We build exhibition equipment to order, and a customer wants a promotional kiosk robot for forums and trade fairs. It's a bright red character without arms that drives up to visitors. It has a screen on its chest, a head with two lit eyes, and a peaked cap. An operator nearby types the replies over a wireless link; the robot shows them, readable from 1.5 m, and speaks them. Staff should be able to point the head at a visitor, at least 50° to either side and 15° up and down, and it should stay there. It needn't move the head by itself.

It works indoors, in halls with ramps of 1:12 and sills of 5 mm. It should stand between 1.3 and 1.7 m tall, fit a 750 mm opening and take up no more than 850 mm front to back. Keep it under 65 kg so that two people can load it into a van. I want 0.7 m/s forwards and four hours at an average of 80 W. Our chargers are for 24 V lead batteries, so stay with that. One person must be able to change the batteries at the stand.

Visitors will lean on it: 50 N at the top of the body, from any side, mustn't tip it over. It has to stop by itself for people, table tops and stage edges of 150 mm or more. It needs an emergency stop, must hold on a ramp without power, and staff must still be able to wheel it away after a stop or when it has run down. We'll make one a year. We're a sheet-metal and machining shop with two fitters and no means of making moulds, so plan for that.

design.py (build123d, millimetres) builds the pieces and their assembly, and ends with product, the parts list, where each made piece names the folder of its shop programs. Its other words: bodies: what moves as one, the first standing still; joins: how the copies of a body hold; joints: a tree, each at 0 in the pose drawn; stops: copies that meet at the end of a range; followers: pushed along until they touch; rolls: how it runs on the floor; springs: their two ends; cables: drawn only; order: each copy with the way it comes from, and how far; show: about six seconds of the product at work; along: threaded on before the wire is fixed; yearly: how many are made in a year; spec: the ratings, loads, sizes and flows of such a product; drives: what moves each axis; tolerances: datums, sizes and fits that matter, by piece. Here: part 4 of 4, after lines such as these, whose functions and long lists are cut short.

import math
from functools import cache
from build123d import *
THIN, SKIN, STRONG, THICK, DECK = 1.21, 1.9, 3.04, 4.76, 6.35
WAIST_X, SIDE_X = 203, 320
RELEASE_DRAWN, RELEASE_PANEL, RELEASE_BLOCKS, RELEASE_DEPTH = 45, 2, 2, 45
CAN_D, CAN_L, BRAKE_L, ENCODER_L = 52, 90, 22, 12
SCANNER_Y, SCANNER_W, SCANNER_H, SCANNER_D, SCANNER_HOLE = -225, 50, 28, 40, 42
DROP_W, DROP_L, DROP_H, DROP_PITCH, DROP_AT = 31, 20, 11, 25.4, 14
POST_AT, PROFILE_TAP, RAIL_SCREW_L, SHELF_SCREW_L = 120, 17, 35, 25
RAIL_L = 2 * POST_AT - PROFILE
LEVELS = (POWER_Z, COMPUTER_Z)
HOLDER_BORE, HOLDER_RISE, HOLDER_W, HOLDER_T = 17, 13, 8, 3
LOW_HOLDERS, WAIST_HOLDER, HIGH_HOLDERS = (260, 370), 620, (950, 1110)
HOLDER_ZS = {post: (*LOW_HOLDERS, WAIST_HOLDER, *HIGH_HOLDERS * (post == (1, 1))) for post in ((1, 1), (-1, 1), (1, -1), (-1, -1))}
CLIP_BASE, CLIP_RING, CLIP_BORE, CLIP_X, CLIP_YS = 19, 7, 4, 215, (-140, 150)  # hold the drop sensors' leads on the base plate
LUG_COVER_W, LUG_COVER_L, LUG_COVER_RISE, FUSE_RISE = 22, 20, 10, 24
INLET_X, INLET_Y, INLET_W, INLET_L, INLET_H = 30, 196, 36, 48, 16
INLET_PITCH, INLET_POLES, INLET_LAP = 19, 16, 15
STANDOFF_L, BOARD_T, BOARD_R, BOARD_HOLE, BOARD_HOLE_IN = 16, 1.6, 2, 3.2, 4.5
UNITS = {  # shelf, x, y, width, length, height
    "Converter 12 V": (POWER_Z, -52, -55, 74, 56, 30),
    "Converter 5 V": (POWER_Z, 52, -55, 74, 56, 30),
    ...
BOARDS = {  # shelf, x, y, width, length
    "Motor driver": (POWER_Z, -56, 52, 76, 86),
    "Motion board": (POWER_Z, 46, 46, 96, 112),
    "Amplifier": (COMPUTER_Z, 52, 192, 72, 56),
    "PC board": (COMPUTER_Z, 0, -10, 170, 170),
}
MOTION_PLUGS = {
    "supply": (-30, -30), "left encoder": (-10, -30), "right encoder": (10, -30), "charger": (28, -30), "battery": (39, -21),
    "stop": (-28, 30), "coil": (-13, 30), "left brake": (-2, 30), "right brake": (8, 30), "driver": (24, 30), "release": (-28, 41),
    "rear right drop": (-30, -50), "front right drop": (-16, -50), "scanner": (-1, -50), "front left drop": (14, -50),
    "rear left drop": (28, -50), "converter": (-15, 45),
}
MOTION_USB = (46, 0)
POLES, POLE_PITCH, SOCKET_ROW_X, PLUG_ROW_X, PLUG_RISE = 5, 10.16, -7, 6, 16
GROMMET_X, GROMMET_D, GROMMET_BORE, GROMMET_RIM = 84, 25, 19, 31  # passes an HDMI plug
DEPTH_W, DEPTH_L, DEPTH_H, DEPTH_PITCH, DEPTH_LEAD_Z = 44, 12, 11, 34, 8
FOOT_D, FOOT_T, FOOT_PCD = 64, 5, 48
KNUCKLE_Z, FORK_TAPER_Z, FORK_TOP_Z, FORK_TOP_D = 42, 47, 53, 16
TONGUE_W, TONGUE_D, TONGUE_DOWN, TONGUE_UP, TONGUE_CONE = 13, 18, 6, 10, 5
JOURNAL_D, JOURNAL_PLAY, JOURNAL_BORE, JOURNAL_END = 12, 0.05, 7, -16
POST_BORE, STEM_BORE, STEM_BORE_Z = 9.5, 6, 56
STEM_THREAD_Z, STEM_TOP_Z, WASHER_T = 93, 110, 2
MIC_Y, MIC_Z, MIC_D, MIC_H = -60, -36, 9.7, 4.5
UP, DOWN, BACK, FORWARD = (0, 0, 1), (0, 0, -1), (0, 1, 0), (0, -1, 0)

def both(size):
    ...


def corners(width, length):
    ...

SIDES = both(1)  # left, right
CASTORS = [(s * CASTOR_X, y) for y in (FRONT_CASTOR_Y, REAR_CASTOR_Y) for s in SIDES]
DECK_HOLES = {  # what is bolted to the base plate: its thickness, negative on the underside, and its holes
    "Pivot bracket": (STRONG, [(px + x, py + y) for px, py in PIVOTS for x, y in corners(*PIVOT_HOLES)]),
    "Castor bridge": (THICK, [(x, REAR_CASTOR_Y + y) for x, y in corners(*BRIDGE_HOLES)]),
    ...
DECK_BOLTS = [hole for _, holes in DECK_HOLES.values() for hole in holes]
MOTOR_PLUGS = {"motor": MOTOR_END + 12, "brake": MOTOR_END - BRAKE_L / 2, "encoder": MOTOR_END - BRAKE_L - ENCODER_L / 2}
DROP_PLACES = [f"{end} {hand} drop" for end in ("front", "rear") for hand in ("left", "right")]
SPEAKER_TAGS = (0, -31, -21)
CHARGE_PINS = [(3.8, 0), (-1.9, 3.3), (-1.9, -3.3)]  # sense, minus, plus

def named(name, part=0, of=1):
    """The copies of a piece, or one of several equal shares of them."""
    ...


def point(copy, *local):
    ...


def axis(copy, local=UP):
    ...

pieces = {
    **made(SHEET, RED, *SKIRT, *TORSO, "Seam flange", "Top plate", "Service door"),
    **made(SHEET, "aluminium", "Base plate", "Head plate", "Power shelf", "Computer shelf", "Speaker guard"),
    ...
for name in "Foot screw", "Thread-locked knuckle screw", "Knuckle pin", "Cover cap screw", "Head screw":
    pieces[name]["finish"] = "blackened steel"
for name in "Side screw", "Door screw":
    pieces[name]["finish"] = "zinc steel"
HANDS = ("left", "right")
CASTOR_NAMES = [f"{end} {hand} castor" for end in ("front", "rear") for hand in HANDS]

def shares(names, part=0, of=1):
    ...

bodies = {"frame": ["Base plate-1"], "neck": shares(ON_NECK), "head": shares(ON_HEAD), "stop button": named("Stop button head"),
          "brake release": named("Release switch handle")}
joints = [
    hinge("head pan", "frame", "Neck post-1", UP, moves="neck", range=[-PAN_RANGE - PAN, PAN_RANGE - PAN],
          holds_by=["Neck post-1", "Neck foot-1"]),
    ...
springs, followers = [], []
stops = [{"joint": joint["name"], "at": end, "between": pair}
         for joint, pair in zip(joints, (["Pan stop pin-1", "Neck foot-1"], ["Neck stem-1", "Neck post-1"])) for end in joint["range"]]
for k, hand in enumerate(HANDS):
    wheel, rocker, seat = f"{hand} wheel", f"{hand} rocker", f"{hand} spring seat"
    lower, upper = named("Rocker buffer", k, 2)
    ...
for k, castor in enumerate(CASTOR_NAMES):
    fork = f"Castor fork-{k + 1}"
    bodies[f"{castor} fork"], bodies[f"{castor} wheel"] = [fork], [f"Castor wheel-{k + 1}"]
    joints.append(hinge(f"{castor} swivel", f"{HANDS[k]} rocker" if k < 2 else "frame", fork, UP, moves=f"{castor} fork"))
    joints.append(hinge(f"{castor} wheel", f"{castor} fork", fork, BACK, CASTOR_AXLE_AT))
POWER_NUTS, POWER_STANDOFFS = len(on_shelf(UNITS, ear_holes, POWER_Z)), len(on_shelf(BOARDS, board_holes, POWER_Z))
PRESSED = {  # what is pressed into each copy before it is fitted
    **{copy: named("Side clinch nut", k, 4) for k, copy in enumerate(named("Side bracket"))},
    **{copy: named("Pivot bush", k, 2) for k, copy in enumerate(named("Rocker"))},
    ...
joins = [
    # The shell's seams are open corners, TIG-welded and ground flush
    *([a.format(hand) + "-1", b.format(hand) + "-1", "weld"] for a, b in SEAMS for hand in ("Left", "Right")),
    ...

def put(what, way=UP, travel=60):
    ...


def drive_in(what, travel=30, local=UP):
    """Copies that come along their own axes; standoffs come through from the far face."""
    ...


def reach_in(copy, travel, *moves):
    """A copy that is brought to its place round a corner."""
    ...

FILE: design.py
def twist_in(clips):
    return [{"put": [clip], "turn": {"at": point(clip), "axis": axis(clip), "angle": 90}, "from": axis(clip), "travel": 15}
            for clip in clips]


def aside(name, steps, way=UP, travel=100):
    return [{"group": name, "steps": steps}, *put([f"@{name}"], way, travel)]


def prepared(copy, way=UP, travel=100):
    """A piece that comes with what is pressed into it."""
    return aside(copy.lower().replace("-", " "), put(copy) + drive_in(PRESSED[copy]), way, travel)


def deck_bolts(name):
    numbers = [DECK_BOLTS.index(hole) + 1 for hole in DECK_HOLES[name][1]]
    return drive_in([f"Deck screw-{n}" for n in numbers]) + drive_in([f"Deck nut-{n}" for n in numbers], 12)


def castor_steps(k):
    steps = put(shares(["Castor plate", "Castor fork", "Castor wheel"], k, 4), DOWN, 50)
    steps += drive_in(named("Castor screw", k, 4), 60)
    for nut in named("Castor nut", k, 4):  # from beside the fork
        steps += reach_in(nut, 11.5, (math.copysign(40, point(nut).X - CASTORS[k][0]), 0, 0))
    return steps


def rocker_steps(k):
    """The drive is built on its bearing block, and screwed to the rocker; the wheel follows when the pivot bolt is in."""
    def one(*names):
        return shares(names, k, 2)

    hand, out, inward = HANDS[k], (SIDES[k], 0, 0), (-SIDES[k], 0, 0)
    inner, outer = ([*rings] for rings in zip(one("Bearing inner ring"), one("Bearing outer ring")))
    axle = put(one("Wheel shaft")) + put(outer, inward, 70) + put(one("Bearing spacer"), inward) + put(inner, inward, 45)
    axle += put(one("Shaft circlip"), inward, 30)
    motor = put(one("Motor mount")) + put(one("Gearbox", "Drive motor", "Motor brake", "Motor encoder", "Motor shaft"), inward, 40)
    motor += drive_in(one("Thread-locked motor screw"))
    drive = put(one("Bearing block")) + drive_in(one("Block dowel")) + aside(f"{hand} axle", axle, out, 70)
    drive += put(one("Bearing retainer"), out, 45) + drive_in(one("Retainer screw"))
    drive += drive_in(one("Key"), 15) + put(one("Wheel hub"), out, 40)
    drive += put(one("End disc"), out, 10) + drive_in(one("Thread-locked end screw"))
    drive += put(one("Coupling hub", "Coupling spider"), inward, 70) + aside(f"{hand} motor", motor, inward, 40)
    drive += drive_in(one("Thread-locked mount screw")) + drive_in(one("Thread-locked set screw"), 40)
    rocker = put(one("Rocker")) + put(one("Rocker plate"), BACK) + aside(f"{hand} drive", drive, BACK, 30)
    rocker += drive_in(one("Thread-locked block screw")) + drive_in(one("Pivot bush")) + put(one("Pivot sleeve"), out, 100)
    lower, upper = one("Rocker buffer")
    steps = put(one("Pillar shim")) + aside(f"{hand} pillar", put(one("Stop pillar")) + put([lower]))
    steps += drive_in(one("Thread-locked pillar screw"))
    steps += aside(f"{hand} rocker", rocker + castor_steps(k), UP, 200) + drive_in(one("Pivot bolt"), 120) + drive_in(one("Pivot nut"), 15)
    steps += aside(f"{hand} spring seat", put(one("Spring seat")) + put([upper], DOWN)) + put(one("Rocker spring"))
    steps += put(one("Stop disc")) + drive_in(one("Thread-locked spring screw"))  # the screw draws the spring down
    return steps + put(one("Wheel centre", "Tyre"), out) + drive_in(one("Thread-locked wheel screw"))


def shelf_steps(k, shelf_copy, top_screws):
    """A shelf gets its rails and its units aside, and is lowered between the posts."""
    units = [f"{name}-1" for table in (UNITS, BOARDS) for name, row in table.items() if row[0] == LEVELS[k]]
    units += named("Shell plug") * (k == 0)
    steps = put(shelf_copy) + drive_in(PRESSED[shelf_copy]) + put(named("Cross rail", k, 2), DOWN) + drive_in(named("Shelf screw", k, 2))
    steps += put(units) + drive_in(top_screws)
    if k == 0:
        steps += drive_in("Shelf grommet", 15) + put(named("Battery socket"), DOWN) + drive_in("Socket screw")
    return aside(shelf_copy[:-2].lower(), steps, UP, 900) + drive_in(named("Rail screw", k, 2), 45)


# Running gear; to change a wheel or a motor later, the shell is unplugged, unscrewed and lifted in one piece
order = put("Base plate-1") + drive_in(PRESSED["Base plate-1"]) + put(named("Pivot bracket") + named("Deck clip"))
order += deck_bolts("Pivot bracket")
order += rocker_steps(0) + rocker_steps(1)
order += aside("rear castors", put("Castor bridge-1") + castor_steps(2) + castor_steps(3), UP, 120) + deck_bolts("Castor bridge")
order += put(named("Speaker")) + prepared("Speaker guard-1", DOWN) + drive_in("Speaker screw")
order += put("Battery tray-1", UP, 120) + deck_bolts("Battery tray")
for bracket in named("Side bracket"):
    order += prepared(bracket)
order += deck_bolts("Side bracket")
for k, bracket in enumerate(named("Sensor bracket")):
    sensor = put(bracket) + drive_in(PRESSED[bracket]) + drive_in(named("Drop sensor", k, 4)) + drive_in(named("Sensor screw", k, 4))
    order += aside(DROP_PLACES[k], sensor, DOWN)
order += deck_bolts("Sensor bracket") + put("Laser scanner-1") + drive_in("Scanner screw")

# Frame and shelves, from the bottom up
for post, screw in zip(named("Post"), named("Post screw")):
    order += put([post]) + drive_in([screw])
order += shelf_steps(0, "Power shelf-1", named("Unit screw")[:POWER_NUTS] + named("Board screw")[:POWER_STANDOFFS] + named("Earth screw"))
order += shelf_steps(1, "Computer shelf-1", named("Unit screw")[POWER_NUTS:] + named("Board screw")[POWER_STANDOFFS:])
order += twist_in(named("Cable holder")) + prepared("Head plate-1") + drive_in("Top screw")

# Skirt and torso are welded, deburred, painted and fitted out aside, and screwed together through the skirt's open foot.
# The shell is lowered until its top plate lies on the head plate; then the side screws go into their slots, from outside.
LEFTWARD, RIGHTWARD = (1, 0, 0), (-1, 0, 0)
skirt = put("Seam flange-1") + put("Skirt front-1", FORWARD) + put("Left skirt side-1", LEFTWARD)
skirt += put("Right skirt side-1", RIGHTWARD) + prepared("Skirt back-1", BACK)
skirt += put("Main switch-1, Charge socket-1", BACK)
skirt += put("Main switch nut-1, Charge socket nut-1", FORWARD)
skirt += drive_in("Badge")
torso = prepared("Seam flange-2") + prepared("Torso front-1", FORWARD) + put("Left cheek-1", LEFTWARD) + put("Right cheek-1", RIGHTWARD)
torso += put("Left flank-1", LEFTWARD) + put("Right flank-1", RIGHTWARD) + prepared("Torso back-1", BACK) + put("Top plate-1")
torso += put("Stop button body-1, Stop button head-1, Aerial-1, Release switch head-1, Release switch handle-1", axis("Aerial-1"))
torso += drive_in(shares(["Stop button nut", "Aerial nut", "Release switch nut"]), 20, DOWN)
torso += drive_in(shares(["Stop button contacts", "Release switch contacts"]), 20, DOWN)
torso += prepared("Screen back-1", axis("Screen back-1")) + drive_in("Chest screw")
order += aside("shell", aside("skirt", skirt) + aside("torso", torso) + drive_in("Seam screw"), UP, 1250) + drive_in("Side screw")

# The batteries get their fuses and leads on the bench. They go in, and come out again, through the lower door, and need no tool there.
for k, battery in enumerate(named("Battery")):
    wired = put(battery) + put(shares(["Main fuse", "Minus terminal"], k, 2)) + drive_in(named("Lug screw", k, 2))
    order += [{"group": f"battery {k + 1}", "steps": wired}, {"put": [f"@battery {k + 1}"], "path": [(0, 0, 15), (0, 500, 0)]}]
order += [{"put": [strap], "in_place": "tied"} for strap in named("Battery strap")] + put(named("Battery plug"), BACK, 150)

# Screen, neck and head, doors and cap
order += drive_in("Grommet", 15) + drive_in("Depth camera") + drive_in("Depth camera screw")
order += put("Display board-1, Display-1", axis("Display-1")) + drive_in("Display screw")
order += drive_in("Screen box", 50) + drive_in(shares(["Cover screw", "Cover cap screw"]), 12)
neck = put("Neck foot-1") + prepared("Neck post-1")
for copy in "Neck shim-1", "Pan spring-1", "Pan spring-2", "Neck shim-2", "Neck circlip-1":
    neck += put(copy, DOWN)
neck += aside("stem", put("Neck stem-1") + put("Cable liner-1", DOWN, 20)) + drive_in("Knuckle pin")
neck += drive_in(["Disc spring-1"]) + drive_in(["Disc spring-2"]) + drive_in("Thread-locked knuckle screw")
order += aside("neck", neck) + drive_in("Foot screw") + prepared("Lock disc-1") + drive_in("Cross peg")
face = put("Head front-1") + drive_in(PRESSED["Head front-1"], 12) + drive_in("Face window")
face += reach_in("Microphone-1", 25, axis("Head front-1", BACK) * 100) + drive_in("Camera", 15)
face += aside("eyes", put("Eye board-1") + drive_in("Eye LED"), axis("Eye board-1"), 15) + drive_in("Face screw", 12)
order += aside("face", face, UP, 40) + put("Head washer-1", UP, 20) + put("Head spring-1", UP, 18) + put("Head spring-2", UP, 18)
order += put("Head nut-1", UP, 15)
order += put("Head back-1", axis("Head back-1", BACK)) + drive_in("Head screw", 70)
order += drive_in("Service door") + drive_in("Door screw") + put("Cap-1", axis("Cap-1", (0, 0.6, 0.8)), 120)


# ---- Cables
# 24 V, 30 A: each battery's fuse sits on its plus lug, so no lead is unfused. The two battery sockets are joined in series;
#   from them through the shelf's grommet to the main switch and the fuse block. From its fuses:
#   15 A to the contactor and on to the motor driver (2 x 10 A), which feeds each motor (2.5 A rated, limited to 5 A) by 2 x 2.5 mm2;
#   5 A to the 12 V converter; 2 A to the 5 V converter; 1 A to the motion board's divider, which measures the batteries.
#   The robot warns under 23.5 V, and parks and shuts its PC down under 23 V; the converters' cut-out at 21 V is the last resort.
# Charging, 3.5 A: socket, 5 A fuse, and on to the batteries' plus, ahead of the switch, so that the robot charges while it is off.
#   The leads of switch and socket pass the shell plug; those of stop button, release switch, aerial, screen box and head have their own.
# 12 V, 6 A: PC with its cameras (2.3 A), amplifier (1.5 A), motion board (1.4 A). 5 V, 3 A: display (0.6 A), router (0.8 A).
# Motion board: both encoders (5 V, A, B), PWM and direction to the driver, the charger's sense pin and plus, USB to the PC.
#   Its sockets are alike only where their pin-out is: supply, charger, battery, stop button, coil and brakes each have their own series.
#   The contactor's coil (12 V, 0.25 A) and both brakes (12 V, 0.33 A each) hang on its 12 V through the stop button's NC contacts,
#   the release switch's NC contact and a transistor: the button, like any loss of power, cuts the drives and lets the brakes fall.
#   Once the release switch has been turned, the transistor stays off until the operator starts the drives again.
#   It feeds the scanner (12 V, 0.17 A) and the four drop sensors (12 V, 0.03 A each). When one of their outputs opens, or its lead breaks,
#   the board stops the robot and bars that direction. Forward it runs at 0.78 m/s and stops in 0.17 m; in reverse at 0.4 m/s.
# Brake release, 0.4 A: the charging line's 24 V reach the switch's NO contact by way of the board, and return by it to the release converter.
#   Its 12 V reach both brakes through the NC contacts of a relay that drops with the contactor. So the robot can be wheeled away
#   with the stop button in, the main switch off or the batteries flat, and its drives stay dead meanwhile.
# PC: HDMI to the display, audio to the amplifier and on to both speakers, Ethernet to the router and its aerial,
#   USB (5 V, 0.3 A) through the neck to the camera, which serves the microphone and the eye board.
#   This lead is threaded through the neck before its contacts go into the camera's plug.
#   USB (5 V, 0.4 A) through the chest's grommet to the depth camera: the PC stops the robot, and bars the way forward,
#   while anything stands or hangs in its lane within 0.6 m of the skirt, or no frames come.
# Twin and multi-core leads are drawn as one round cable, and without their plugs, lugs and terminal boots


def end(copy, x, y, z, way=UP, out=25):
    """A terminal of a copy, and the point to which the cable leaves it straight."""
    return [point(copy, x, y, z), point(copy, *(Vector(x, y, z) + Vector(way) * out))]


def top(name, x, y, out=25):
    return end(f"{name}-1", x, y, UNITS[name][5] + 8, out=out)

def plug(name, out=30):
    return end("Motion board-1", *MOTION_PLUGS[name], BOARD_T, out=out)


def lead(d, colour, start, *rest, carriers=None):
    """A cable from one terminal by free points to another."""
    points = [*start, *map(Vector, rest[:-1]), *rest[-1][::-1]]
    legs = [(b - a).normalized() for a, b in zip(points, points[1:])]
    ways = [legs[0], *((a + b).normalized() for a, b in zip(legs, legs[1:])), legs[-1]]
    return {"d": d, "finish": f"{colour} rubber", "through": [list(row) for row in zip(carriers or ["frame"] * len(points), points, ways)]}


def inlet(copy, way, out=14):
    """The plus (way 1) or minus (way -1) terminal of a battery socket; in a plug it is the other way round."""
    return end(copy, way * INLET_POLES / 2, -INLET_L / 2, 0, FORWARD, out)


def battery_lead(k, way):
    """It runs along the middle, far from the posts, and turns behind its plug."""
    terminal, rise, colour = ("Main fuse", FUSE_RISE, "red") if way > 0 else ("Minus terminal", LUG_COVER_RISE, "black")
    start, socket = end(f"{terminal}-{k}", 0, 0, rise, out=14), inlet(f"Battery plug-{k}", -way)
    x = socket[0].X
    over = [(0.7 * start[0].X, -35, 362 - 8 * (way < 0)), (x, 60, 362 - 8 * (way < 0))] if k == 1 else [(0.8 * start[0].X, 100, 372)]
    return lead(4, colour, start, *over, (x, 180, 360), (x, 265, 358), (x, 288, 378), socket)


def through_shelf(y):
    return [point("Shelf grommet-1", 0, y, z) for z in (-18, 0, 25)]


def charge_pin(k, out=25):
    return end("Charge socket-1", *CHARGE_PINS[k], -16, DOWN, out)


def pole(n, of_plug, out=25):
    """A terminal of the shell plug or of its socket."""
    y = (n - POLES // 2) * POLE_PITCH
    return end("Shell plug-1", 0, y, PLUG_RISE, out=out) if of_plug else top("Shell socket", SOCKET_ROW_X, y, out)


def to_motor(d, colour, k, name, start, *points):
    """A lead to one of a gear motor's plugs; it hangs free under the tray, and follows the rocker."""
    socket = end(f"Drive motor-{k + 1}", CAN_D / 2 + 4, 0, MOTOR_PLUGS[name], (1, 0, 0), 16)
    return lead(d, colour, start, *points, socket, carriers=["frame"] * (len(points) + 2) + [f"{HANDS[k]} rocker"] * 2)


def into_screen(y, offset):
    return [point("Screen back-1", GROMMET_X, offset, -45), point("Screen back-1", GROMMET_X, offset, -2),
            point("Screen back-1", GROMMET_X - 10, offset, 15), end("Display board-1", 61, y, -3, (1, 0, 0), 12)]


def pc_port(x, out=30):
    return end("PC board-1", x, 74, BOARD_T + 20, out=out)


def in_head(*points):
    return [point("Head front-1", *p) for p in points]


def by_post(side, lane, *heights, row=1):
    """Through the holders of a post, in one of five lanes; row 1 is the rear pair."""
    x, y = [*corners(6, 6), (0, 0)][lane]
    way = math.copysign(25, heights[-1] - heights[0])
    return [(side * POST_AT + x, row * (RAIL_L / 2 - HOLDER_RISE) + y, z + k * way) for z in heights for k in (-1, 0, 1)]


def driver(x, y, out=25):
    return end("Motor driver-1", x, y, BOARD_T + 12, out=out)


def amplifier(x, y):
    return end("Amplifier-1", x, y, BOARD_T + 10)


def camera(x, out):
    return end("Camera-1", x, 0, BOARD_T + 4, out=out)


def release(x, way):
    """A wire entry of the NO (x > 0) or the NC block, above (way 1) or below."""
    return end("Release switch contacts-1", x, way * 17, 8 - RELEASE_DEPTH, (0, way, 0), 14)


def drop_lead(k, lane, *points):
    """From a drop sensor along the base plate, through its clip, and up the nearest post."""
    side, row = SIDES[k % 2], -1 if k < 2 else 1
    clip = [point(f"Deck clip-{k + 1}", side * x, 0, CLIP_RING / 2 + 1) for x in (12, 0, -12)]
    if row < 0:
        to_clip, to_post = [(257, -190, 84), (248, -152, 72)], [(125, -141, 68), (102, -128, 76), (101, -105, 110), (119, -99, 190)]
    else:
        to_clip, to_post = [(254, 185, 84)], [(165, 134, 70), (138, 104, 100), (126, 97, 190)]
    return lead(3, "grey", end(f"Drop sensor-{k + 1}", 0, -DROP_L / 2 - 4, DROP_H / 2, FORWARD, 10),
                *((side * x, y, z) for x, y, z in to_clip), *clip, *((side * x, y, z) for x, y, z in to_post),
                *by_post(side, lane, *LOW_HOLDERS, row=row), *points, plug(DROP_PLACES[k]))


DOWN_POST, UP_POST = LOW_HOLDERS[::-1], HIGH_HOLDERS
NECK_WAY = [-40, JOURNAL_END, FOOT_T, 20, KNUCKLE_Z - TONGUE_DOWN, STEM_BORE_Z, 75, STEM_TOP_Z]
cables = [
    # Batteries, fuses and switch
    *(battery_lead(k, way) for k in (1, 2) for way in both(1)),
    lead(4, "red", inlet("Battery socket-1", 1, 8), (0, 146, 398), inlet("Battery socket-2", -1, 8)),
    lead(4, "red", inlet("Battery socket-2", 1, 8), (58, 150, 395), (80, 170, 388), *through_shelf(-2.5), (72, 200, 505), (40, 210, 508),
         pole(4, False)),
    lead(4, "black", inlet("Battery socket-1", -1, 8), (-20, 143, 384), (50, 150, 378), (80, 180, 376), *through_shelf(2.5), (80, 228, 495),
         (20, 242, 510), top("Fuse block", 0, 30, 35)),
    lead(4, "red", pole(4, True, 35), (100, 255, 515), end("Main switch-1", 6, 0, -42, DOWN)),
    lead(4, "red", end("Main switch-1", -6, 0, -42, DOWN, 40), (140, 225, 515), (75, 202, 530), pole(3, True, 40)),
    lead(4, "red", pole(3, False), (0, 182, 505), top("Fuse block", 0, -30)),
    lead(3, "green", top("Fuse block", -2, 32, 15), (-40, 234, 475), end("Earth screw-1", 3, 0, 1.5)),  # minus to the frame
    lead(5, "black", top("Fuse block", -27, 10, 50), (-35, 100, 540), (-70, -10, 520), top("Converter 12 V", -28, 0)),
    lead(5, "black", top("Fuse block", 27, -10, 40), (10, 100, 525), (18, -10, 515), top("Converter 5 V", -28, 0)),
    lead(3, "red", top("Shell socket", SOCKET_ROW_X + 2, 23, 12), (39, 218, 480), top("Charge fuse", 0, 22, 12)),
    lead(3, "red", charge_pin(2), (-115, 292, 490), (-10, 262, 520), (28, 220, 535), pole(2, True, 45)),
    lead(3, "red", pole(2, False, 20), (38, 178, 490), top("Charge fuse", 0, -22, 20)),
    lead(3, "black", charge_pin(1), (-120, 280, 505), (-15, 245, 535), (25, 205, 545), pole(1, True, 50)),
    lead(3, "black", pole(1, False, 20), (0, 205, 490), top("Fuse block", 2, 28, 20)),
    lead(3, "grey", charge_pin(0, 35), (-125, 230, 525), (-20, 175, 545), pole(0, True, 50)),
    # Brake release
    lead(4, "yellow", plug("release", 70), (85, 89, 556), *by_post(1, 3, WAIST_HOLDER), (112, 91, 745), (98, 112, 790), (104, 165, 865),
         release(10, -1)),
    lead(4, "yellow", plug("converter", 18), (8, 50, 468), (2, -15, 475), top("Release converter", 0, 12, 15)),
    # Sensors
    drop_lead(0, 1, (130, -96, 440), (126, -72, 480), (100, -35, 505)),
    drop_lead(1, 3, (-123, -92, 450), (-95, -40, 535), (0, -2, 550), (30, 4, 520)),
    drop_lead(2, 4, (118, 92, 430), (116, 60, 462), (108, 15, 490)),
    drop_lead(3, 3, (-128, 78, 450), (-100, 12, 500), (-20, 4, 500)),
    lead(4, "grey", end("Laser scanner-1", 0, SCANNER_W / 2 + 4, SCANNER_H / 2, BACK), (35, -138, 82), (88, -110, 100), (108, -93, 150),
         *by_post(1, 2, *LOW_HOLDERS, row=-1), (116, -85, 460), (85, -35, 525), plug("scanner", 45)),
    # Drives: motor leads go down the right rear post, encoder and brake leads down the left
    lead(4, "red", top("Fuse block", -27, -13), (-56, 178, 520), top("Contactor", 11, -12)),
    lead(4, "red", top("Contactor", -11, -12), (-84, 135, 515), driver(-4, 35)),
    lead(4, "black", top("Fuse block", -27, -7, 35), (-48, 135, 505), driver(4, 35)),
    to_motor(6, "black", 0, "motor", driver(-8, -35), (-100, 45, 505), (-123, 95, 450), *by_post(-1, 2, *DOWN_POST), (-135, 90, 150),
             (-112, 80, 85), (-30, 82, 74), (35, 78, 80)),
    to_motor(6, "black", 1, "motor", driver(-18, -35, 18), (-102, 42, 490), (-122, 86, 445), *by_post(-1, 1, *DOWN_POST), (-122, 80, 150),
             (-105, 72, 105), (-68, 72, 92)),
    to_motor(4, "grey", 0, "encoder", plug("left encoder"), (85, 50, 505), (120, 92, 450), *by_post(1, 3, *DOWN_POST), (118, 80, 160),
             (100, 76, 120), (28, 74, 116)),
    to_motor(4, "grey", 1, "encoder", plug("right encoder"), (100, 50, 495), (126, 94, 450), *by_post(1, 0, *DOWN_POST), (128, 90, 160),
             (104, 83, 124), (10, 80, 120)),
    to_motor(3, "yellow", 0, "brake", plug("left brake"), (85, 100, 495), (122, 86, 450), *by_post(1, 1, *DOWN_POST), (124, 76, 160),
             (102, 66, 112), (45, 66, 112)),
    to_motor(3, "yellow", 1, "brake", plug("right brake", 20), (90, 104, 480), (116, 100, 450), *by_post(1, 2, *DOWN_POST), (114, 90, 160),
             (98, 86, 104), (-6, 76, 104)),
    # Motion board
    lead(4, "black", top("Converter 12 V", 28, 12), (-5, -10, 495), plug("supply")),
    lead(4, "grey", plug("driver"), (20, 100, 495), driver(18, 35, 18)),
    lead(4, "black", plug("coil", 40), (0, 140, 540), (-62, 200, 535), top("Contactor", 0, 16)),
    lead(3, "grey", pole(0, False), (35, 130, 505), (66, 45, 500), plug("charger")),
    lead(3, "red", top("Fuse block", 27, 10, 45), (30, 150, 520), (78, 55, 510), plug("battery")),
    lead(4, "yellow", plug("stop"), (95, 92, 530), *by_post(1, 2, WAIST_HOLDER, *UP_POST), (85, 100, 1170), (20, 115, 1150),
         end("Stop button contacts-1", 0, 0, -47, DOWN)),
    lead(4, "blue", end("Motion board-1", *MOTION_USB, BOARD_T + 8, (1, 0, 0), 24), (138, 66, 490), *by_post(1, 1, WAIST_HOLDER),
         (124, 88, 750), (95, 74, 795), pc_port(58)),
    # Computer shelf
    lead(5, "black", top("Converter 12 V", 28, -12), (-85, 30, 545), *by_post(-1, 3, WAIST_HOLDER), (-122, 80, 745), (-95, -40, 790),
         end("PC board-1", -35, -72, BOARD_T + 10)),
    lead(4, "black", top("Converter 12 V", 28, 0, 35), (-80, 55, 550), *by_post(-1, 1, WAIST_HOLDER), (-116, 94, 750), (-70, 105, 795),
         (10, 140, 780), amplifier(-14, -22)),
    lead(4, "black", top("Converter 5 V", 28, 10), (-30, 50, 555), *by_post(-1, 0, WAIST_HOLDER), (-116, 100, 735), (-90, 112, 778),
         top("Router", -26, 0)),
    lead(5, "blue", pc_port(-45), (-48, 130, 795), top("Router", 0, 0)),
    lead(3, "black", top("Router", 26, 0), (-110, 200, 860), (-130, 190, 1000), end("Aerial-1", 0, 0, -12, DOWN)),
    lead(3, "grey", pc_port(20), (50, 120, 785), amplifier(14, -22)),
    *(lead(3, "grey", amplifier(12 * s, 22), (40 + 20 * s, 170, 800), (s * 70, 20, 810), (s * 116, -80, 750),
           *by_post(s, 0, *HOLDER_ZS[s, -1][::-1], row=-1), (s * 102, -102, 185), (s * 92, -150, 140), (s * 60, -215, 90),
           end(f"Speaker-{k + 1}", *SPEAKER_TAGS, FORWARD, 20)) for k, s in enumerate(SIDES)),  # down the front posts
    # Screen and head, up the left post; the head cable has a slack loop under the neck
    lead(4, "black", top("Converter 5 V", 28, -10), (115, 30, 540), *by_post(1, 0, WAIST_HOLDER, *UP_POST), (100, 30, 1185),
         *into_screen(-12, -3.5)),
    lead(5, "black", pc_port(40), (105, 88, 850), *by_post(1, 1, *UP_POST), (104, 30, 1195), *into_screen(12, 3.5)),
    lead(3, "black", pc_port(2), (72, 70, 822), (112, 93, 870), *by_post(1, 4, *UP_POST), (112, 30, 1180),
         *(point("Screen back-1", GROMMET_X + 5.5, 0, z) for z in (-45, -2)),
         *(point("Screen back-1", *p) for p in ((86, -10, 14), (62, -26, 12), (25, -24, 6), (4, -36, 5))),
         end("Depth camera-1", 0, -DEPTH_L / 2 - 2, DEPTH_LEAD_Z, FORWARD, 3)),
    lead(2.5, "black", pc_port(-15), (60, 62, 830), (108, 88, 880), *by_post(1, 3, *UP_POST), (75, 70, 1165), (30, 10, 1135),
         (-12, -20, 1165), *(point("Neck post-1", 0, 0, z) for z in NECK_WAY), *in_head((0, -8, -4), (0, -45, 13)), camera(0, 12),
         carriers=["frame"] * 14 + ["neck"] * 3 + ["head"] * 8),
    *(lead(1.2, colour, camera(7 + x, 8), *in_head((x - 5, -68, 6)), end("Eye board-1", x, 0, BOARD_T, out=12), carriers=["head"] * 5)
      for x, colour in ((-1, "red"), (1, "black"))),
    *(lead(1.2, colour, camera(x - 7, 10), *in_head((8 - x, -64, 2)), end("Microphone-1", -x * MIC_D / 4, 0, MIC_H, out=12),
           carriers=["head"] * 5) for x, colour in ((-1, "white"), (1, "black"))),
]

product = {
    "name": "Mobile information robot",
    "yearly": 1,
    "pieces": pieces, "bodies": bodies, "joins": joins, "joints": joints, "stops": stops, "springs": springs, "followers": followers,
    "cables": cables, "order": order,
    "drives": [{"joint": f"{hand} wheel", "by": [f"Gearbox-{k + 1}", f"Motor shaft-{k + 1}"], "rated": 4, "peak": 8, "speed": 450,
                "brake": True} for k, hand in enumerate(HANDS)],
    # Each of these pairs is clamped together while its dowel holes are reamed
    "tolerances": {"together": [["Base plate", "Pivot bracket"], ["Bearing block", "Rocker plate"], ["Lock disc", "Neck stem"]]},
    "rolls": {"along": FORWARD, "wheels": [[f"{hand} wheel", f"Tyre-{k + 1}"] for k, hand in enumerate(HANDS)]
              + [[f"{name} wheel", f"Castor wheel-{k + 1}"] for k, name in enumerate(CASTOR_NAMES)]},
    "show": [
        {"move": {"roll": 700}, "seconds": 2},
        {"light": True, "seconds": 0.5},
        {"move": {"head pan": -50, "head tilt": 12}, "seconds": 1},
        {"move": {"head pan": 40, "head tilt": -12}, "seconds": 1.2},
        {"move": {"head pan": 0, "head tilt": 0, "roll": 0}, "seconds": 2},
    ],
    "spec": {"size": [2 * (SIDE_X + SKIN), None, 1500], "grams": 55000, "volts": 24, "watts": 80, "run_hours": 4},
}
